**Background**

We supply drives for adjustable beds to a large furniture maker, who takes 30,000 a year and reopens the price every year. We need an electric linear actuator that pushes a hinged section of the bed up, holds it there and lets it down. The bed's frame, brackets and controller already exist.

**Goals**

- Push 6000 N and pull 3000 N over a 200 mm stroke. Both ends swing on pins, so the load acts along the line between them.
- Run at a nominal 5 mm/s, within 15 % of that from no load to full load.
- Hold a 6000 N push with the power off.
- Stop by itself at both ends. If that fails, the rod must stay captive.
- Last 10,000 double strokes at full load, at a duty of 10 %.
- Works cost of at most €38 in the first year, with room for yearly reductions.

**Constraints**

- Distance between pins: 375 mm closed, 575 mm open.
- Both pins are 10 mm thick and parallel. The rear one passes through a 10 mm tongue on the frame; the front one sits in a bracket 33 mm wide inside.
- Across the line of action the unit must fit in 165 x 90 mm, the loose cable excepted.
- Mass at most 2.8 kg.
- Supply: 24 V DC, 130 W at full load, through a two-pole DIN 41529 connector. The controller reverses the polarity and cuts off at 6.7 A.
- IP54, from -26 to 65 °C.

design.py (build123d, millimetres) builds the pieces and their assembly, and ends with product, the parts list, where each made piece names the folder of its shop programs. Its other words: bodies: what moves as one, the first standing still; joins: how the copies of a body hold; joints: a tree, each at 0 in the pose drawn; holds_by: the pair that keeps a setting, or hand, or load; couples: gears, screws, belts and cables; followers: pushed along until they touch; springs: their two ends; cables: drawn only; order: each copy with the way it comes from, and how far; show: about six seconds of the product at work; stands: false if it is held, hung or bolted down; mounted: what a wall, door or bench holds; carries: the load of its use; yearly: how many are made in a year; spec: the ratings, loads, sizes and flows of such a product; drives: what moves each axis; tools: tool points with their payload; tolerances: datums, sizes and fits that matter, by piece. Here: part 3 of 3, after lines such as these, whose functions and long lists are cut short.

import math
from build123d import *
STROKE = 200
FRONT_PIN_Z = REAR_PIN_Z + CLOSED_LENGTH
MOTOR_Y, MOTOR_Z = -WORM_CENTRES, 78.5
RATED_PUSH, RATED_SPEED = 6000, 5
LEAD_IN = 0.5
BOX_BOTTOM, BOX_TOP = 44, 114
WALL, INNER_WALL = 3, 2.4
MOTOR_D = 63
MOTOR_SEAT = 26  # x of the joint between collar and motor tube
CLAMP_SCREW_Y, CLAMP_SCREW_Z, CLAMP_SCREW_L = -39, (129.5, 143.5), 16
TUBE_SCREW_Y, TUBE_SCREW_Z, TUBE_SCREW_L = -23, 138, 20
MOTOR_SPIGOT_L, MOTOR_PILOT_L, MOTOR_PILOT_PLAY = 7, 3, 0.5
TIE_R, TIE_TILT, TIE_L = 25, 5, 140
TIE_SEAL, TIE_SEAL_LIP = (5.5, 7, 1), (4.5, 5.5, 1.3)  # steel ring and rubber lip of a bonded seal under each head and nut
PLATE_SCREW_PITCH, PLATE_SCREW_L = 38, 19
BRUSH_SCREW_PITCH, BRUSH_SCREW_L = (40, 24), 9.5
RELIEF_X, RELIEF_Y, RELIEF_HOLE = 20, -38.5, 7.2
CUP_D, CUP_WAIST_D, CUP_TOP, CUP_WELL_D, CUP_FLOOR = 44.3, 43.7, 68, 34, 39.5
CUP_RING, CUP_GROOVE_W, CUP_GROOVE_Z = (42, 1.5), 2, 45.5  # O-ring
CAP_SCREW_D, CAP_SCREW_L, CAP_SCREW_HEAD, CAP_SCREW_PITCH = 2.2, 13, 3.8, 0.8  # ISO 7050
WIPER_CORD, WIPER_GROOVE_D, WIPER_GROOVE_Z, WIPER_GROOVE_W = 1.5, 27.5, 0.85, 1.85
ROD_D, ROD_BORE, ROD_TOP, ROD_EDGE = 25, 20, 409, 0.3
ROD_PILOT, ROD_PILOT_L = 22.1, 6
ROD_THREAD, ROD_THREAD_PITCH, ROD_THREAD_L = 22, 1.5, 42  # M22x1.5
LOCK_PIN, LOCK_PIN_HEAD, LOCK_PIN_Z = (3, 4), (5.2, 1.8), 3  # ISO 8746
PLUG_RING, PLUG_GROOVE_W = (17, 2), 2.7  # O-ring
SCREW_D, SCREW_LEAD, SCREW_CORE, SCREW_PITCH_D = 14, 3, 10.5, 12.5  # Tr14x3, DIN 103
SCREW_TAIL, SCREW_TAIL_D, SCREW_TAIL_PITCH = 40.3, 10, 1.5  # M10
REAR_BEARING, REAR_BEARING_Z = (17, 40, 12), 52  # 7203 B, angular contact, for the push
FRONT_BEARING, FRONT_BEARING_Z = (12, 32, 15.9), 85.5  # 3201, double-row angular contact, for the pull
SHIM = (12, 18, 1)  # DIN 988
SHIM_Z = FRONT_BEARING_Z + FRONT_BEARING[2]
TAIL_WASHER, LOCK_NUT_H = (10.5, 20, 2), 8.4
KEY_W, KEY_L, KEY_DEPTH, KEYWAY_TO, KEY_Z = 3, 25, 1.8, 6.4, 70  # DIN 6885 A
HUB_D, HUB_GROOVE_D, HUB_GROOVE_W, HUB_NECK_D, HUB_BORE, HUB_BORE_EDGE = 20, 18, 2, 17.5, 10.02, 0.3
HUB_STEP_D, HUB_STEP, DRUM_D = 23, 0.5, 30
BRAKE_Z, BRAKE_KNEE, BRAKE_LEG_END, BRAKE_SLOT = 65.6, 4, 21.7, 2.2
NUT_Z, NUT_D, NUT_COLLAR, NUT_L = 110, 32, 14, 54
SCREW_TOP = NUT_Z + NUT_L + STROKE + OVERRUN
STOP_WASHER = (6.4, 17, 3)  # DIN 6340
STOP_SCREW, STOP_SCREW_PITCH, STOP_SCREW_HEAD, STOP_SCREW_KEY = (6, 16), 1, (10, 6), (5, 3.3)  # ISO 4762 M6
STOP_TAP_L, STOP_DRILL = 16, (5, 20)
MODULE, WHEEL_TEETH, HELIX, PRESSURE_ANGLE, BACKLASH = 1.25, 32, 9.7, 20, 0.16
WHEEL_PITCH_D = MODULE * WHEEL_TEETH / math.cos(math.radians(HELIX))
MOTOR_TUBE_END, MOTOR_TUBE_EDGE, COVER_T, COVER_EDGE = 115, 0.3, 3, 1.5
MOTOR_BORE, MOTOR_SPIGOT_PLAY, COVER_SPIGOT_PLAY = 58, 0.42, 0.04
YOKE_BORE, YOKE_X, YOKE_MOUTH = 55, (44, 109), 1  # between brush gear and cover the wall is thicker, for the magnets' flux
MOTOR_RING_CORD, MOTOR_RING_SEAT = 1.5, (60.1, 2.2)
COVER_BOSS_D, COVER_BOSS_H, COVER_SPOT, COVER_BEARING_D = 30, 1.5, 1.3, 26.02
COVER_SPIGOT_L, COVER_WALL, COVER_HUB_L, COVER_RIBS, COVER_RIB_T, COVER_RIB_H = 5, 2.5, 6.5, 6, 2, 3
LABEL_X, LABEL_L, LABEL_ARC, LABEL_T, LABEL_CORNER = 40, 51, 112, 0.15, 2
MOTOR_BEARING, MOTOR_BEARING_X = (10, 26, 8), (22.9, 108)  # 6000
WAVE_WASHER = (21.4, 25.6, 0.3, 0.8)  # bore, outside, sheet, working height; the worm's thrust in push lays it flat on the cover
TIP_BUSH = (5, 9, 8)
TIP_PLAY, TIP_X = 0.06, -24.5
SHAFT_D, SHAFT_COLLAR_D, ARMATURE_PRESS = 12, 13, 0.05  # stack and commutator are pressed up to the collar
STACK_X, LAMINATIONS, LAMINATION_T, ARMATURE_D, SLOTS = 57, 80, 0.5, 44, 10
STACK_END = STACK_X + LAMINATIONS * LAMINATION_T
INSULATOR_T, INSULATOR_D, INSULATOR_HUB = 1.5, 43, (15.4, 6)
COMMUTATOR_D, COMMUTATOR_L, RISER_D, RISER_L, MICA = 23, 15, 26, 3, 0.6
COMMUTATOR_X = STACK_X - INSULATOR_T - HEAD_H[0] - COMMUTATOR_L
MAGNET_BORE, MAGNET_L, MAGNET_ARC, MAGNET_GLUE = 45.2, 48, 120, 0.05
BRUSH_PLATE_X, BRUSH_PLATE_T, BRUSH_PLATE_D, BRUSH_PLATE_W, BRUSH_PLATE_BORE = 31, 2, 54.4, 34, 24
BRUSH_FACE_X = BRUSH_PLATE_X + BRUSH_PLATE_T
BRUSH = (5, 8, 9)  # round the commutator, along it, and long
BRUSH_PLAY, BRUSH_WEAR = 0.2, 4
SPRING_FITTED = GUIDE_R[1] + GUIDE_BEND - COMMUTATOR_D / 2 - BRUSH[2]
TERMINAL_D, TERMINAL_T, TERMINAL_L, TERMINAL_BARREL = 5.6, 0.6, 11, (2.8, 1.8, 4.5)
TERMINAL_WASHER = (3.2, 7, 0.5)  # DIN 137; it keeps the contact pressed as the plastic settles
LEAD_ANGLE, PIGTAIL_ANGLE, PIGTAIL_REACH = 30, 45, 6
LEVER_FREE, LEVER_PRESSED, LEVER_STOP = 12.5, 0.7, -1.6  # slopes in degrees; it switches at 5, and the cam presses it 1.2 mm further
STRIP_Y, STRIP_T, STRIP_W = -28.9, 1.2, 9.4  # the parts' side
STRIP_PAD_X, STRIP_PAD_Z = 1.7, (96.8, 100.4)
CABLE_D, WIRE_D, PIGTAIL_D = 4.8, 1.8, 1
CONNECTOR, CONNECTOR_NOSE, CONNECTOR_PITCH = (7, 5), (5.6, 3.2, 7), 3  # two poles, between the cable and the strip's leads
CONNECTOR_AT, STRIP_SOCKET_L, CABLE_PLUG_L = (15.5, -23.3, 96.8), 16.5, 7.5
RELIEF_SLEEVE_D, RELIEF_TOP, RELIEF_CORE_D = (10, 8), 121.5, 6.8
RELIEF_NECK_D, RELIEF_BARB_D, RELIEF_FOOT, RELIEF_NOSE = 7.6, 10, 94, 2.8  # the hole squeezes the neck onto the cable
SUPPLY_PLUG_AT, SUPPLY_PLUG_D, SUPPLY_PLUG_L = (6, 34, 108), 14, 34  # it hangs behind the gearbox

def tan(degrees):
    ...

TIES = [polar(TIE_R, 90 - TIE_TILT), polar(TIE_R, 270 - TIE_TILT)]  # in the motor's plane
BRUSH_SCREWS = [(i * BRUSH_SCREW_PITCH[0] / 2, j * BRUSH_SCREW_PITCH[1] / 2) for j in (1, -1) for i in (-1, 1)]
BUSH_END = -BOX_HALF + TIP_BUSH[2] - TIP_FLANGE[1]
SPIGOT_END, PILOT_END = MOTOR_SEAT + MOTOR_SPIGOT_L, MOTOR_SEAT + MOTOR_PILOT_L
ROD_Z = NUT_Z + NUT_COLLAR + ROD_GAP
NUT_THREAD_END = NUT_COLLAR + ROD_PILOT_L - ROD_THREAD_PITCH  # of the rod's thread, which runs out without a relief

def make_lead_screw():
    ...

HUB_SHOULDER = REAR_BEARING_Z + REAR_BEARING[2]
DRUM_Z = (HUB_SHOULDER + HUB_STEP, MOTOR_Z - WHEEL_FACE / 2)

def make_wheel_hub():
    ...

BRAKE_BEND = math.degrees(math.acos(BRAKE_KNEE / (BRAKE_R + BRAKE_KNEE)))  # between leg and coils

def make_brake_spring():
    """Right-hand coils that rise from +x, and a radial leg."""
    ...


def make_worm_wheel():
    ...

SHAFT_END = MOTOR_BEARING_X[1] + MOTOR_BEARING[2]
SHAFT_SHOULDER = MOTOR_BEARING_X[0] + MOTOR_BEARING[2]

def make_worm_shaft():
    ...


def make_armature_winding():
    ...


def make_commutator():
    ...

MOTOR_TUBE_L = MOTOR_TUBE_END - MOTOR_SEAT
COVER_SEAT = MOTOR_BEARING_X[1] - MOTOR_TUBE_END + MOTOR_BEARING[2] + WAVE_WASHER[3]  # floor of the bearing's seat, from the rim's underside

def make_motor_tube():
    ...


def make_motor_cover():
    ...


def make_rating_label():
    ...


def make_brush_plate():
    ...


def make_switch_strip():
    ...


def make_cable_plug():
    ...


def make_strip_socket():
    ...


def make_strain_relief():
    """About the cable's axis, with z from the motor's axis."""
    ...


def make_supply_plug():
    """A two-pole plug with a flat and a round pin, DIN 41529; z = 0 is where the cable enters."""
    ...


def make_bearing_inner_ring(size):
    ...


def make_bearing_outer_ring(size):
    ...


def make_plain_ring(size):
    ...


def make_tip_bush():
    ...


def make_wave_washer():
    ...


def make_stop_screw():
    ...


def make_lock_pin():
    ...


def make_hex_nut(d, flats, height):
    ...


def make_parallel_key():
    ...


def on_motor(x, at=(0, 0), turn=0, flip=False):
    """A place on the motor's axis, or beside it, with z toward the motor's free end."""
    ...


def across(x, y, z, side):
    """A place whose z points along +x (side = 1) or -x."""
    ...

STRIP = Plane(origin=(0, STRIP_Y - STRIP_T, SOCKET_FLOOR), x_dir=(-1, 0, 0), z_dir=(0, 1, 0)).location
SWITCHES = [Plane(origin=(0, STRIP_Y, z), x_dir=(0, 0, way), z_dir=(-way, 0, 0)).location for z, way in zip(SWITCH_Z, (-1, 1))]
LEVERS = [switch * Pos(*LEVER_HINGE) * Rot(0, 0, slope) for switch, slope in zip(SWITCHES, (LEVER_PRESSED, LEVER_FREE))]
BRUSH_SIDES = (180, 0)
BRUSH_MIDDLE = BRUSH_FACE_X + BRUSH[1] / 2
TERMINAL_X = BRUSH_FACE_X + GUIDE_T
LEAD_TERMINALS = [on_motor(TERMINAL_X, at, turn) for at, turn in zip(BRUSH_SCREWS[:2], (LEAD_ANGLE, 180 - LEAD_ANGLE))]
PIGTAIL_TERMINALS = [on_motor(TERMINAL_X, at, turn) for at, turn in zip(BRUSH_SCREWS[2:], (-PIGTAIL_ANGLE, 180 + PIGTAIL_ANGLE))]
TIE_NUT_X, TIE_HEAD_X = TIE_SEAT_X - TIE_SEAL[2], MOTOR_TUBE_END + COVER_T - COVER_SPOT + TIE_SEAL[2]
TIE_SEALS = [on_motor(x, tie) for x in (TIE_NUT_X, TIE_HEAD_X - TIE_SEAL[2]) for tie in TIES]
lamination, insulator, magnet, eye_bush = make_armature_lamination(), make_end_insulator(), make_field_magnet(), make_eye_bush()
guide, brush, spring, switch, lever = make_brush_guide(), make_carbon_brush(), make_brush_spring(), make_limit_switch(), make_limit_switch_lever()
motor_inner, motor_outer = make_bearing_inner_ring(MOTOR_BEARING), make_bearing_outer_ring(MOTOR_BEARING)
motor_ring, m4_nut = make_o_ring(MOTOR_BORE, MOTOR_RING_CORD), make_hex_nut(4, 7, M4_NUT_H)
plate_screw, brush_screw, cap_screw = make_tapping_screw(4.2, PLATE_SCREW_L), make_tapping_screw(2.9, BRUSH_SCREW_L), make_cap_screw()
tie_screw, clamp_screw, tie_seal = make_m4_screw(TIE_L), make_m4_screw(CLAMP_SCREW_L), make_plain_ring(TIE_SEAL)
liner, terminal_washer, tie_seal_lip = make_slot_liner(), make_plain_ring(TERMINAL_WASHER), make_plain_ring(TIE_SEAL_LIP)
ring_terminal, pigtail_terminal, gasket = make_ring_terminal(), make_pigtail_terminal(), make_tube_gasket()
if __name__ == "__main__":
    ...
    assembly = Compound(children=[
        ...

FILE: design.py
        Pos(0, ROD_D / 2, ROD_Z + LOCK_PIN_Z) * Rot(-90, 0, 0) * make_lock_pin(),  # Lock pin-1
        Location() * make_lead_screw(),  # Lead screw-1
        Pos(0, 0, SCREW_TOP) * make_plain_ring(STOP_WASHER),  # Stop washer-1
        Pos(0, 0, SCREW_TOP + STOP_WASHER[2]) * make_stop_screw(),  # Stop screw-1
        Pos(0, 0, SHIM_Z) * make_plain_ring(SHIM),  # Shim ring-1
        Pos(0, 0, FRONT_BEARING_Z) * make_bearing_inner_ring(FRONT_BEARING),  # Front bearing inner ring-1
        Pos(0, 0, FRONT_BEARING_Z) * make_bearing_outer_ring(FRONT_BEARING),  # Front bearing outer ring-1
        across(SCREW_TAIL_D / 2 - KEY_DEPTH, 0, KEY_Z, 1) * make_parallel_key(),  # Parallel key-1
        Pos(0, 0, MOTOR_Z) * make_wheel_hub(),  # Wheel hub-1
        Pos(0, 0, MOTOR_Z) * make_worm_wheel(),  # Worm wheel-1
        Pos(0, 0, BRAKE_Z) * Rot(0, 0, 180 - BRAKE_BEND) * make_brake_spring(),  # Brake spring-1
        Pos(0, 0, REAR_BEARING_Z) * make_bearing_inner_ring(REAR_BEARING),  # Thrust bearing inner ring-1
        Pos(0, 0, REAR_BEARING_Z) * make_bearing_outer_ring(REAR_BEARING),  # Thrust bearing outer ring-1
        Pos(0, 0, REAR_BEARING_Z - TAIL_WASHER[2]) * make_plain_ring(TAIL_WASHER),  # Tail washer-1
        Pos(0, 0, REAR_BEARING_Z - TAIL_WASHER[2]) * Rot(180, 0, 0) * make_hex_nut(SCREW_TAIL_D, 16, LOCK_NUT_H),  # Lock nut-1
        on_motor(0) * make_worm_shaft(),  # Worm shaft-1
        *[on_motor(STACK_X + k * LAMINATION_T) * lamination for k in range(LAMINATIONS)],  # Armature lamination
        *[on_motor(x, flip=flip) * insulator for x, flip in ((STACK_X, True), (STACK_END, False))],  # End insulator
        *[on_motor(STACK_X - INSULATOR_T, turn=k * 360 / SLOTS) * liner for k in range(SLOTS)],  # Slot liner
        on_motor(0) * make_armature_winding(),  # Armature winding-1
        on_motor(COMMUTATOR_X) * make_commutator(),  # Commutator-1
        *[on_motor(x) * motor_inner for x in MOTOR_BEARING_X],  # Motor bearing inner ring
        *[on_motor(x) * motor_outer for x in MOTOR_BEARING_X],  # Motor bearing outer ring
        on_motor(BUSH_END) * make_tip_bush(),  # Tip bush-1
        on_motor(SHAFT_END) * make_wave_washer(),  # Wave washer-1
        on_motor(MOTOR_SEAT) * make_motor_tube(),  # Motor tube-1
        *[on_motor((STACK_X + STACK_END - MAGNET_L) / 2, turn=turn) * magnet for turn in BRUSH_SIDES],  # Field magnet
        *[on_motor(x) * motor_ring for x in (PILOT_END + MOTOR_RING_SEAT[1] / 2, MOTOR_TUBE_END - MOTOR_RING_SEAT[1] / 2)],  # Motor O-ring
        on_motor(MOTOR_TUBE_END) * make_motor_cover(),  # Motor cover-1
        *[on_motor(TIE_HEAD_X, tie) * tie_screw for tie in TIES],  # Tie screw
        *[place * tie_seal for place in TIE_SEALS],  # Tie seal
        *[place * Pos(0, 0, (TIE_SEAL[2] - TIE_SEAL_LIP[2]) / 2) * tie_seal_lip for place in TIE_SEALS],  # Tie seal lip
        *[on_motor(TIE_NUT_X, tie, 30, True) * m4_nut for tie in TIES],  # Tie nut
        on_motor(LABEL_X, turn=180) * make_rating_label(),  # Rating label-1
        on_motor(BRUSH_PLATE_X) * make_brush_plate(),  # Brush plate-1
        *[on_motor(BRUSH_FACE_X, turn=turn) * guide for turn in BRUSH_SIDES],  # Brush guide
        *[on_motor(BRUSH_FACE_X + BRUSH_PLAY / 2, turn=turn) * brush for turn in BRUSH_SIDES],  # Carbon brush
        *[on_motor(BRUSH_MIDDLE, turn=turn) * across(COMMUTATOR_D / 2 + BRUSH[2], 0, 0, 1) * spring for turn in BRUSH_SIDES],  # Brush spring
        *[place * ring_terminal for place in LEAD_TERMINALS],  # Ring terminal
        *[place * pigtail_terminal for place in PIGTAIL_TERMINALS],  # Pigtail terminal
        *[on_motor(TERMINAL_X + TERMINAL_T, at) * terminal_washer for at in BRUSH_SCREWS],  # Terminal washer
        *[on_motor(TERMINAL_X + TERMINAL_T + TERMINAL_WASHER[2], at) * brush_screw for at in BRUSH_SCREWS],  # Terminal screw
        STRIP * make_switch_strip(),  # Switch strip-1
        *[place * switch for place in SWITCHES],  # Limit switch
        *[place * lever for place in LEVERS],  # Limit switch lever
        Pos(*CONNECTOR_AT) * make_strip_socket(),  # Strip socket-1
        Pos(*CONNECTOR_AT) * make_cable_plug(),  # Cable plug-1
        Pos(RELIEF_X, RELIEF_Y, MOTOR_Z) * make_strain_relief(),  # Strain relief-1
        Pos(*SUPPLY_PLUG_AT) * make_supply_plug(),  # Supply plug-1
    ])


# ================================================================ product
def made(folder, material, finish, **more):
    return {"folder": folder, "material": material, "finish": finish, **more}


def bought(name, material, finish, grams, **more):
    return {"bought": name, "material": material, "finish": finish, "grams": grams, **more}


def thread(male, d, pitch, start, end):
    return {"male": male, "d": d, "pitch": pitch, "from": [0, 0, start], "to": [0, 0, end]}


def fit(d, z, size, **more):
    """The tolerance of a diameter about the piece's z."""
    return {"at": [0, d / 2, z], "size": size, **more}


def level(d, z):
    """The tolerance of a face that sets the wave washer's room."""
    return {"at": [0, d / 2, z], "place": 0.05}


def copies(name, count):
    return [f"{name}-{k + 1}" for k in range(count)]


def put(names, way=None, travel=0, **more):
    return {"put": [names] if isinstance(names, str) else names, **({"from": way, "travel": travel} if way else {}), **more}


def spot(place, at, way):
    """A point of a cable and its direction there, both in a piece's coordinates."""
    point = (place * Pos(*at)).position
    return ["frame", list(point), list((place * Pos(*(Vector(at) + Vector(way)))).position - point)]


def pole(half, side, way):
    """Where a wire ends in the cable's plug (half = 1) or the strip's socket (-1)."""
    return tuple(Vector(CONNECTOR_AT) + (half * ((CABLE_PLUG_L if half > 0 else STRIP_SOCKET_L) - WALL), side * CONNECTOR_PITCH / 2, 0)), way


def wire(d, finish, *points):
    return {"d": d, "finish": finish, "through": [p if p[0] == "frame" else ["frame", list(p[0]), list(p[1])] for p in points]}


UP, DOWN, RIGHT, LEFT, FRONT, BACK = [0, 0, 1], [0, 0, -1], [1, 0, 0], [-1, 0, 0], [0, -1, 0], [0, 1, 0]
STACK = copies("Armature lamination", LAMINATIONS)
SWITCH_NAME = "subminiature microswitch with simulated roller lever, 20 x 10, 10 A, PCB"
BRUSH_NAME = "motor carbon brush 5 x 8 x 9, copper graphite, 8 A, with pigtail"
TIE_SEAL_NAME = "bonded seal M4, 4.5 x 7 x 1, nitrile"
CONNECTOR_NAME = "two-pole wire-to-wire connector, 3 mm pitch, keyed and latched, crimp contacts, 8.5 A"
FRONT_BEARING_NAME = "double-row angular contact ball bearing 3201-2RS, 12 x 32 x 15.9"
REAR_BEARING_NAME = "angular contact ball bearing 7203 B-2RS, 17 x 40 x 12"
PAD_Y = STRIP_Y - STRIP_T
BRUSH_BACK = COMMUTATOR_D / 2 + BRUSH[2]
BARREL_END = (TERMINAL_L - 1, 0, TERMINAL_BARREL[0] / 2)

product = {
    "name": "Electric linear actuator 24 V, 6000 N, 200 mm stroke",
    "yearly": 30000,
    "pieces": {
        "Gearbox housing": made("gearbox_housing", "PA6-GF30", "black plastic"),
        "Rear fork": made("rear_fork", "aluminium A380", "aluminium"),
        "Guide tube": made("guide_tube", "aluminium 6063-T6", "clear anodised aluminium"),
        "Tube gasket": made("tube_gasket", "silicone", "light grey rubber"),
        "Front cap": made("front_cap", "acetal (POM)", "black plastic"),
        "Rod": made("rod", "aluminium 6061-T6", "clear anodised aluminium", threads=[thread(False, ROD_THREAD, ROD_THREAD_PITCH, ROD_PILOT_L, ROD_THREAD_L)]),

        "Eye bush": made("eye_bush", "zinc", "zinc"),
        "Rod plug": made("rod_plug", "acetal (POM)", "black plastic"),
        "Drive nut": made("drive_nut", "acetal (POM)", "white plastic", threads=[thread(True, ROD_THREAD, ROD_THREAD_PITCH, NUT_L, NUT_THREAD_END)]),
        "Lead screw": made("lead_screw", "steel C45", "steel",
                           threads=[thread(True, SCREW_TAIL_D, SCREW_TAIL_PITCH, SCREW_TAIL, REAR_BEARING_Z), thread(False, STOP_SCREW[0], STOP_SCREW_PITCH, SCREW_TOP, SCREW_TOP - STOP_TAP_L)]),
        "Wheel hub": made("wheel_hub", "steel C45", "steel"),
        "Brake spring": made("brake_spring", "spring steel", "steel"),
        "Worm wheel": made("worm_wheel", "acetal (POM)", "white plastic"),
        "Worm shaft": made("worm_shaft", "alloy steel 42CrMo4", "steel"),
        "Armature lamination": made("armature_lamination", "electrical steel M400-50A", "steel"),
        "End insulator": made("end_insulator", "PA6-GF30", "white plastic"),
        "Motor tube": made("motor_tube", "mild steel S235", "black paint"),
        "Motor cover": made("motor_cover", "aluminium A380", "black paint"),
        "Brush plate": made("brush_plate", "PBT-GF30 V0", "black plastic"),
        "Brush guide": made("brush_guide", "brass C260", "brass"),
        "Brush spring": made("brush_spring", "stainless steel 304", "stainless steel"),
        "Switch strip": made("switch_strip", "FR4", "green"),
        "Strain relief": made("strain_relief", "TPE", "black rubber"),
        "Armature winding": bought("enamelled copper wire 0.6 mm, class F, as the winding of a DC motor 24 V 5.4 A, 3200 rpm", "copper", "copper", 121),  # ten coils of 27 turns, drawn as one solid
        "Slot liner": bought("pre-folded slot liner, DMD insulating paper 0.25, class F, 43 long", "PET", "white plastic", 0.33),
        "Commutator": bought("commutator 23 x 12 x 15, 10 bars", "copper", "copper", 24),
        "Field magnet": bought("ferrite arc magnet Y30H-2 for DC motors, 55 x 45 x 48, 120 degrees", "ferrite", "dark grey", 59),
        "Carbon brush": bought(BRUSH_NAME, "copper graphite", "black", 1.1),
        "Pigtail terminal": bought("flag ring terminal M3, 0.5 mm2, bare", "copper, tinned", "tin", 0.25),
        "Ring terminal": bought("crimp ring terminal M3, 0.75 mm2, bare", "copper, tinned", "tin", 0.3),
        "Limit switch": bought(SWITCH_NAME, "pbt", "black plastic", 1.4),
        "Limit switch lever": bought(SWITCH_NAME, "stainless steel 301", "stainless steel", 0.17),
        "Strip socket": bought(CONNECTOR_NAME, "PA6", "black plastic", 0.7),
        "Cable plug": bought(CONNECTOR_NAME, "PA6", "black plastic", 0.6),
        "Supply plug": bought("two-pole DC plug DIN 41529, 24 V 6 A, moulded onto the cable", "PVC", "black plastic", 7),
        "Rating label": bought("self-adhesive rating label, silver polyester film, 62 x 51", "PET", "silver", 0.6),
        "Motor bearing inner ring": {"bought": "BEARING 6000"},
        "Motor bearing outer ring": {"bought": "BEARING 6000"},
        "Front bearing inner ring": bought(FRONT_BEARING_NAME, "bearing steel 100Cr6", "bright steel", 18),
        "Front bearing outer ring": bought(FRONT_BEARING_NAME, "bearing steel 100Cr6", "bright steel", 40),
        "Thrust bearing inner ring": bought(REAR_BEARING_NAME, "bearing steel 100Cr6", "bright steel", 21),
        "Thrust bearing outer ring": bought(REAR_BEARING_NAME, "bearing steel 100Cr6", "bright steel", 44),
        "Tip bush": bought("flanged sintered bush 5 x 9 x 8, flange 13 x 2", "sintered bronze SINT-A50, oil-soaked", "bronze", 3.23),
        "Wave washer": bought("wave spring washer for bearing 6000, 25.6 x 21.4 x 0.3, 30 N", "spring steel", "bright steel", 0.37, flexible=True),
        "Shim ring": bought("shim ring 12 x 18 x 1, steel, DIN 988", "steel strip, cold rolled", "steel", 1.11),
        "Parallel key": bought("parallel key DIN6885 A 3 x 3 x 25, steel C45", "steel C45", "bright steel", 1.7),
        "Motor O-ring": {"bought": f"ORING {MOTOR_BORE}x{MOTOR_RING_CORD}"},
        "Rear O-ring": {"bought": f"ORING {CUP_RING[0]}x{CUP_RING[1]}"},
        "Rod wiper": {"bought": f"ORING {ROD_D}x{WIPER_CORD}"},
        "Tie seal": bought(TIE_SEAL_NAME, "zinc steel", "zinc steel", 0.12),
        "Tie seal lip": bought(TIE_SEAL_NAME, "rubber NBR", "black rubber", 0.013),
        "Plug O-ring": {"bought": f"ORING {PLUG_RING[0]}x{PLUG_RING[1]}"},
        "Sealing sleeve": bought("silicone tube 4 x 6, cut to 15", "silicone", "black rubber", 0.27),
        "Lock pin": bought("grooved pin with round head 3 x 4, ISO 8746", "zinc steel", "zinc steel", 0.5),
        "Tail washer": {"bought": "ISO7089 M10"},
        "Stop washer": bought("hardened washer DIN 6340 M6, 6.4 x 17 x 3", "steel C45", "blackened steel", 4.6),
        "Terminal washer": {"bought": "DIN137 M3"},
        "Plate screw": {"bought": f"TAPPING 4.2x{PLATE_SCREW_L}", "finish": "blackened steel"},
        "Cap screw": bought(f"countersunk tapping screw ISO 7050 ST{CAP_SCREW_D} x {CAP_SCREW_L}, cross recess", "steel", "blackened steel", 0.35,
                            threads=[thread(True, CAP_SCREW_D, -CAP_SCREW_PITCH, -1, -CAP_SCREW_L)]),
        "Terminal screw": {"bought": f"TAPPING 2.9x{BRUSH_SCREW_L}"},
        # The lock nut, the stop screw and all five M4 screws have a patch of thread lock, which also seals the thread.
        "Lock nut": {"bought": "ISO4032 M10"},
        "Stop screw": {"bought": f"ISO4762 M{STOP_SCREW[0]}x{STOP_SCREW[1]}"},
        "Tube screw": {"bought": f"ISO7045 M4x{TUBE_SCREW_L}", "finish": "blackened steel"},
        "Clamp screw": {"bought": f"ISO7045 M4x{CLAMP_SCREW_L}", "finish": "blackened steel"},
        "Tie screw": bought(f"motor through-screw M4 x {TIE_L}, pan head, cross recess", "steel 8.8", "blackened steel", 14, threads=[thread(True, 4, 0.7, 20 - TIE_L, -TIE_L)]),
        "Socket nut": {"bought": "ISO4032 M4", "finish": "blackened steel"},
        "Tie nut": {"bought": "ISO4032 M4", "finish": "blackened steel"},
    },
    "bodies": {
        "frame": ["Gearbox housing-1"],
        "rod": ["Drive nut-1", "Rod-1", "Lock pin-1", "Rod plug-1", "Plug O-ring-1", *copies("Eye bush", 2)],
        "screw": ["Lead screw-1", "Shim ring-1", "Front bearing inner ring-1", "Parallel key-1", "Wheel hub-1", "Worm wheel-1", "Thrust bearing inner ring-1", "Tail washer-1", "Lock nut-1",
                  "Stop washer-1", "Stop screw-1"],
        "armature": ["Worm shaft-1", *STACK, *copies("End insulator", 2), *copies("Slot liner", SLOTS), "Armature winding-1", "Commutator-1", *copies("Motor bearing inner ring", 2)],
        "front brush": ["Carbon brush-1"],
        "back brush": ["Carbon brush-2"],
        "closed lever": ["Limit switch lever-1"],
        "open lever": ["Limit switch lever-2"],
    },
    "joins": [
        ["Tip bush-1", "Gearbox housing-1", "press"],
        ["Motor bearing outer ring-1", "Gearbox housing-1", "press"],
        ["Front bearing outer ring-1", "Gearbox housing-1", "press"],
        ["Strain relief-1", "Gearbox housing-1", "snap"],
        ["Guide tube-1", "Gearbox housing-1", "clamp"],
        ["Rating label-1", "Motor tube-1", "glue"],
        ["Strip socket-1", "Gearbox housing-1", "glue"],  # a dab of silicone keeps it from rattling
        ["Worm wheel-1", "Wheel hub-1", "overmould"],
        ["Thrust bearing inner ring-1", "Wheel hub-1", "press"],  # a push fit, which the lock nut clamps
        ["Front bearing inner ring-1", "Lead screw-1", "press"],  # a push fit, which the lock nut clamps
        ["Lock pin-1", "Rod-1", "press"],
        ["Motor bearing inner ring-1", "Worm shaft-1", "press"],  # a light push fit, which slides under the worm's thrust
        ["Armature winding-1", "Commutator-1", "solder"],  # the wires are fused under the bars' hooks
        *[[name, "Armature winding-1", "glue"] for name in copies("Slot liner", SLOTS)],  # the winding's varnish
        *[[name, "Rod-1", "press"] for name in copies("Eye bush", 2)],
        *[[name, "Motor tube-1", "glue"] for name in copies("Field magnet", 2)],
        *[[name, "Switch strip-1", "solder"] for name in copies("Limit switch", 2)],
        *[[name, "Worm shaft-1", "press"] for name in (*STACK, *copies("End insulator", 2), "Commutator-1", "Motor bearing inner ring-2")],
    ],
    "joints": [
        {"name": "stroke", "type": "slide", "on": "frame", "moves": "rod", "at": [0, 0, NUT_Z], "axis": UP, "range": [0, STROKE]},
        {"name": "screw", "type": "hinge", "on": "frame", "moves": "screw", "at": [0, 0, MOTOR_Z], "axis": UP, "holds_by": ["Brake spring-1", "Wheel hub-1"]},
        {"name": "motor", "type": "hinge", "on": "frame", "moves": "armature", "at": [STACK_X, MOTOR_Y, MOTOR_Z], "axis": RIGHT},
        *[{"name": name, "type": "slide", "on": "frame", "moves": name, "at": [BRUSH_MIDDLE, MOTOR_Y + side * BRUSH_BACK, MOTOR_Z], "axis": [0, -side, 0], "range": [-1, BRUSH_WEAR]}
          for name, side in (("front brush", -1), ("back brush", 1))],
        *[{"name": name, "type": "hinge", "on": "frame", "moves": name, "at": list(place.position), "axis": [way, 0, 0], "range": [slope - LEVER_FREE, slope - LEVER_STOP]}
          for name, place, way, slope in zip(("closed lever", "open lever"), LEVERS, (-1, 1), (LEVER_PRESSED, LEVER_FREE))],
    ],
    "couples": [
        {"follows": "screw", "drive": "stroke", "ratio": -360 / SCREW_LEAD, "between": ["Lead screw-1", "Drive nut-1"]},
        {"follows": "motor", "drive": "screw", "ratio": -WHEEL_TEETH, "between": ["Worm shaft-1", "Worm wheel-1"]},
    ],
    "followers": [
        *[{"joint": name, "between": [f"Carbon brush-{k}", "Commutator-1"], "toward": 1} for k, name in ((1, "front brush"), (2, "back brush"))],
        *[{"joint": name, "between": [f"Limit switch lever-{k}", "Drive nut-1"], "toward": -1} for k, name in ((1, "closed lever"), (2, "open lever"))],
    ],
    "springs": [{"copy": f"Brush spring-{k}", "from": [name, [BRUSH_MIDDLE, MOTOR_Y + side * BRUSH_BACK, MOTOR_Z]], "to": ["frame", [BRUSH_MIDDLE, MOTOR_Y + side * (BRUSH_BACK + SPRING_FITTED), MOTOR_Z]]}
                for k, name, side in ((1, "front brush", -1), (2, "back brush", 1))],
    "drives": [{"joint": "stroke", "by": ["Field magnet-1", "Armature winding-1"], "rated": RATED_PUSH, "peak": 1.25 * RATED_PUSH, "speed": RATED_SPEED, "brake": True}],
    "tools": [{"on": "Rod-1", "at": [0, 0, FRONT_PIN_Z], "payload_kg": round(RATED_PUSH / 9.81)}],
    # Supply: one rail, 24 V DC, 5.4 A at full load, from the outside controller, which holds the fuse, a cut-off at 6.7 A, the reversing switch and the stop button.
    # Its two-core cable (0.75 mm2) plugs into a socket on the switch strip's leads. The brown core runs through both limit switches (10 A, normally closed, each
    # bridged by a diode) and the red lead to the front brush; the back brush returns by the black lead and the blue core. The brake needs no current, and there is no encoder.
    "cables": [
        wire(CABLE_D, "black rubber", ((RELIEF_X, RELIEF_Y, RELIEF_FOOT + 1), UP), ((RELIEF_X, RELIEF_Y, RELIEF_TOP + 2), UP), ((21.5, -33, 152), (0, 0.5, 1)), ((21, -4, 170), (-0.15, 1, 0.1)),
             ((13, 21, 160), (-0.4, 0.7, -0.7)), ((*SUPPLY_PLUG_AT[:2], 125), DOWN), ((*SUPPLY_PLUG_AT[:2], SUPPLY_PLUG_AT[2] - WALL), DOWN)),
        wire(WIRE_D, "brown plastic", ((RELIEF_X, RELIEF_Y - 1, RELIEF_FOOT + 2), DOWN), ((25, -39, 88.5), (1, 0.4, 0)), ((29.3, -33, 93), (0.1, 0.8, 0.6)), ((30.2, -26, 97.2), BACK), pole(1, 1, LEFT)),
        wire(WIRE_D, "blue plastic", ((RELIEF_X, RELIEF_Y + 1, RELIEF_FOOT + 2), DOWN), ((24, -37, 90), (1, 0.4, 0)), ((27.3, -33, 94), (0.1, 0.8, 0.6)), ((27.5, -28, 96.8), (-0.2, 1, 0)), pole(1, -1, LEFT)),
        wire(WIRE_D, "brown plastic", pole(-1, 1, LEFT), ((-13, -28, 99.2), FRONT), ((-7, -36, 99.6), RIGHT), ((-STRIP_PAD_X, PAD_Y, STRIP_PAD_Z[1]), BACK)),
        wire(WIRE_D, "blue plastic", pole(-1, -1, LEFT), ((-10.5, -28.5, 98.4), FRONT), ((-6.5, -35.5, 96.8), RIGHT), ((-STRIP_PAD_X, PAD_Y, STRIP_PAD_Z[0]), BACK)),
        wire(WIRE_D, "red plastic", spot(LEAD_TERMINALS[0], BARREL_END, RIGHT), ((27, -30, 100), LEFT), ((14, -33, 99.8), (-1, -0.4, 0)), ((6.5, -35.5, 99.8), LEFT), ((STRIP_PAD_X, PAD_Y, STRIP_PAD_Z[1]), BACK)),
        wire(WIRE_D, "black plastic", spot(LEAD_TERMINALS[1], BARREL_END, RIGHT), ((31, -22, 99.7), (-0.6, -0.8, 0)), ((23, -27.7, 100), (-1, -0.3, -0.1)), ((14, -31.5, 97.3), (-1, -0.7, 0)),
             ((6.5, -35.5, 96.8), LEFT), ((STRIP_PAD_X, PAD_Y, STRIP_PAD_Z[0]), BACK)),
        *[wire(PIGTAIL_D, "copper", spot(on_motor(BRUSH_FACE_X), (side * (BRUSH_BACK - 2), 0, BRUSH[1]), UP), spot(on_motor(BRUSH_FACE_X), (side * 17.5, -8, 12.5), FRONT), spot(place, (PIGTAIL_REACH, 0, TERMINAL_BARREL[2] - 1), DOWN))
          for side, place in zip((-1, 1), PIGTAIL_TERMINALS)],
    ],
    "order": [
        put("Gearbox housing-1"),
        put("Tip bush-1", RIGHT, 65),
        put(["Motor bearing inner ring-1", "Motor bearing outer ring-1"], RIGHT, 20),
        put("Strain relief-1", UP, 60),
        put("Tube gasket-1", UP, 45),
        {"group": "strip", "steps": [put("Switch strip-1"), *[put([f"Limit switch-{k}", f"Limit switch lever-{k}"], BACK, 15) for k in (1, 2)]]},
        put("@strip", path=[[0, 0, 2.5], [0, 2, 0], [0, 0, 60]]),  # its four leads are soldered on the bench, and go through the passage ahead of it with their terminals and socket
        put(["Strip socket-1", "Cable plug-1"], RIGHT, 36),  # the cable's crimped contacts click into the plug; the pair is mated outside the motor seat and pushed in
        put("Brush plate-1", RIGHT, 10),
        put(copies("Brush guide", 2), RIGHT, 10),
        put(copies("Ring terminal", 2) + copies("Pigtail terminal", 2), RIGHT, 15),
        put(copies("Terminal washer", 4), RIGHT, 15),  # they come captive on their screws
        put(copies("Terminal screw", 4), RIGHT, 25),
        *[put(f"{name}-{k}", path=[[0, way * 15, 0], [20, 0, 0]]) for k, way in ((1, 1), (2, -1)) for name in ("Brush spring", "Carbon brush")],  # each brush is pinned back in its guide
        {"group": "pack", "steps": [put(STACK[0]), *[put(name, RIGHT, 5) for name in STACK[1:]]]},  # stacked in the press's nest, whose blades line the slots up
        {"group": "armature", "steps": [
            put("Worm shaft-1"),
            put("End insulator-1", RIGHT, 70),
            put("@pack", RIGHT, 62),
            put("End insulator-2", RIGHT, 25),
            put("Commutator-1", LEFT, 80),  # the same nest times its bars to the slots
            put(copies("Slot liner", SLOTS), RIGHT, 50),
            put("Armature winding-1", in_place="wound"),
            put(["Motor bearing inner ring-2", "Motor bearing outer ring-2"], RIGHT, 15)]},
        put("@armature", RIGHT, 75),  # the brushes' pins are then drawn out
        put("Motor O-ring-1", RIGHT, 95),
        {"group": "stator", "steps": [put("Motor tube-1"), put(copies("Field magnet", 2), RIGHT, 70)]},  # bonded and magnetised on a mandrel that keys into the notch
        put("@stator", RIGHT, 95),
        {"group": "cover", "steps": [put("Motor cover-1"), put("Wave washer-1", LEFT, 15), put("Motor O-ring-2", LEFT, 10)]},
        put("@cover", RIGHT, 15),
        *[put([f"Tie seal-{k}", f"Tie seal lip-{k}"], way, 10) for k, way in enumerate((LEFT, LEFT, RIGHT, RIGHT), 1)],
        put(copies("Tie nut", 2), LEFT, 10),
        put(copies("Tie screw", 2), RIGHT, 150),
        {"group": "wheel", "steps": [
            put("Wheel hub-1"),
            put("Worm wheel-1", UP, 25),  # it is moulded on
            put("Brake spring-1", DOWN, 25),  # twisted on the way that opens it
            put(["Thrust bearing inner ring-1", "Thrust bearing outer ring-1"], DOWN, 20)]},  # the outer ring's wide face looks toward the fork
        {"group": "fork", "steps": [put("Rear fork-1"), put("Rear O-ring-1", UP, 25)]},
        {"group": "spindle", "steps": [
            put("Lead screw-1"),
            put("Shim ring-1", DOWN, 70),
            put(["Front bearing inner ring-1", "Front bearing outer ring-1"], DOWN, 70),
            put("Parallel key-1", RIGHT, 10),
            put("@wheel", DOWN, 60),
            put("Tail washer-1", DOWN, 20),
            put("Lock nut-1", DOWN, 20),
            put("@fork", DOWN, 30)]},  # its notch takes the brake spring's leg
        put("@spindle", path=[[0, 0, -12], [0, 0, -320]], lead=math.pi * WHEEL_PITCH_D / tan(HELIX), at=[0, 0, MOTOR_Z]),  # teeth, thread and drum are greased; the grease is not drawn
        put(copies("Plate screw", 4), DOWN, 65),
        {"group": "ram", "steps": [put("Drive nut-1"), put("Rod-1", UP, 45), put("Lock pin-1", BACK, 10)]},
        put("@ram", UP, SCREW_TOP - NUT_Z + 2, lead=SCREW_LEAD, at=[0, 0, NUT_Z], aside={"Limit switch lever-1": [0, -0.5, 0], "Limit switch lever-2": [0, -3.7, 0]}),  # the nut's ramps swing the levers aside
        put("Stop washer-1", UP, 45),
        put("Stop screw-1", UP, 60),
        put("Guide tube-1", UP, 300),
        put("Sealing sleeve-1", RIGHT, 30),
        put(copies("Socket nut", 3), LEFT, 25),
        put(["Tube screw-1", *copies("Clamp screw", 2)], RIGHT, 40),
        {"group": "cap", "steps": [put("Front cap-1"), put("Rod wiper-1", UP, 10)]},
        put("Tube gasket-2", UP, 60),
        put("@cap", UP, 65),  # the wiper is greased
        put(copies("Cap screw", 2), UP, 65),
        {"group": "plug", "steps": [put("Rod plug-1"), put("Plug O-ring-1", DOWN, 10)]},
        put("@plug", UP, 40),
        put("Eye bush-1", LEFT, 15),
        put("Eye bush-2", RIGHT, 15),
        put("Rating label-1", FRONT, 20),
        put("Supply plug-1", BACK, 20),  # it comes on the cable, with the strain relief
    ],
    "tolerances": {
        "Worm shaft": {"general": "ISO 2768-mK", "datums": [[0, (MOTOR_BEARING[0] + SHAFT_D) / 4, SHAFT_SHOULDER], [0, MOTOR_BEARING[0] / 2, MOTOR_BEARING_X[0]]], "features": [
            *[fit(MOTOR_BEARING[0], x + MOTOR_BEARING[2] / 2, size, ra=0.4) for x, size in zip(MOTOR_BEARING_X, ("h6", "js5"))],
            fit(TIP_BUSH[0] - TIP_PLAY, BUSH_END, "h6", ra=0.4),
            *[fit(SHAFT_D, x, "js9") for x in (COMMUTATOR_X + COMMUTATOR_L / 2, STACK_END)],  # before knurling
            level((MOTOR_BEARING[0] + SHAFT_D) / 2, MOTOR_BEARING_X[1])]},
        "Lead screw": {"general": "ISO 2768-mK", "features": [
            fit(FRONT_BEARING[0], FRONT_BEARING_Z + FRONT_BEARING[2] / 2, "js6", ra=0.8),
            fit(SCREW_TAIL_D, KEY_Z, "h7"),
            {"at": [SCREW_TAIL_D / 2 - KEY_DEPTH / 2, 0, KEY_Z + KEY_L / 2], "size": [-0.03, 0]}]},  # the key sits tight in its seat
        "Wheel hub": {"general": "ISO 2768-fK", "datums": [[0, (REAR_BEARING[0] + HUB_STEP_D) / 4, HUB_SHOULDER - MOTOR_Z], [0, HUB_BORE / 2, 0]], "features": [  # bore and shoulder locate it; the keyway only drives
            fit(REAR_BEARING[0], REAR_BEARING_Z + REAR_BEARING[2] / 2 - MOTOR_Z, "js6", ra=0.8),
            fit(HUB_BORE, 0, "H8"),
            fit(DRUM_D, sum(DRUM_Z) / 2 - MOTOR_Z, "h7", ra=0.4)]},
        "Rear fork": {"general": "ISO 2768-mK", "features": [fit(REAR_BEARING[1], REAR_BEARING_Z + REAR_BEARING[2] / 2, "H7", ra=1.6), fit(CUP_D, BOX_BOTTOM + LEAD_IN, "h8")]},
        "Motor tube": {"general": "ISO 2768-mK", "datums": [[0, (MOTOR_RING_SEAT[0] + MOTOR_D) / 4, 0], [0, MOTOR_RING_SEAT[0] / 2, MOTOR_PILOT_L]], "features": [
            fit(MOTOR_RING_SEAT[0], MOTOR_PILOT_L, "H7"),
            fit(YOKE_BORE, MOTOR_TUBE_L / 2, "H8", position=0.03),
            fit(MOTOR_BORE, MOTOR_TUBE_L - COVER_SPIGOT_L, "H7", position=0.03),
            level((MOTOR_RING_SEAT[0] + MOTOR_D) / 2, MOTOR_TUBE_L)]},
        "Motor cover": {"general": "ISO 2768-mK", "datums": [[0, (MOTOR_RING_SEAT[0] + MOTOR_D) / 4, 0], [(MOTOR_BORE - COVER_SPIGOT_PLAY) / 2, 0, -COVER_SPIGOT_L / 2]], "features": [
            fit(COVER_BEARING_D, -COVER_HUB_L / 2, "H7", position=0.03, ra=1.6),
            fit(MOTOR_BORE - COVER_SPIGOT_PLAY, -COVER_SPIGOT_L / 2, "h7"),
            level(WAVE_WASHER[1] - 1, COVER_SEAT)]},
    },
    "show": [{"move": {"stroke": STROKE}, "seconds": 3, "steady": True}, {"move": {"stroke": 0}, "seconds": 3, "steady": True}],
    "stands": False,
    "mounted": ["Rear fork-1"],
    "carries": [{"on": copies("Eye bush", 2), "newtons": RATED_PUSH, "way": DOWN}],
    "spec": {"grams": 2330, "volts": 24, "watts": 130, "ip": 54, "celsius": [-26, 65], "rpm": 3200},
}
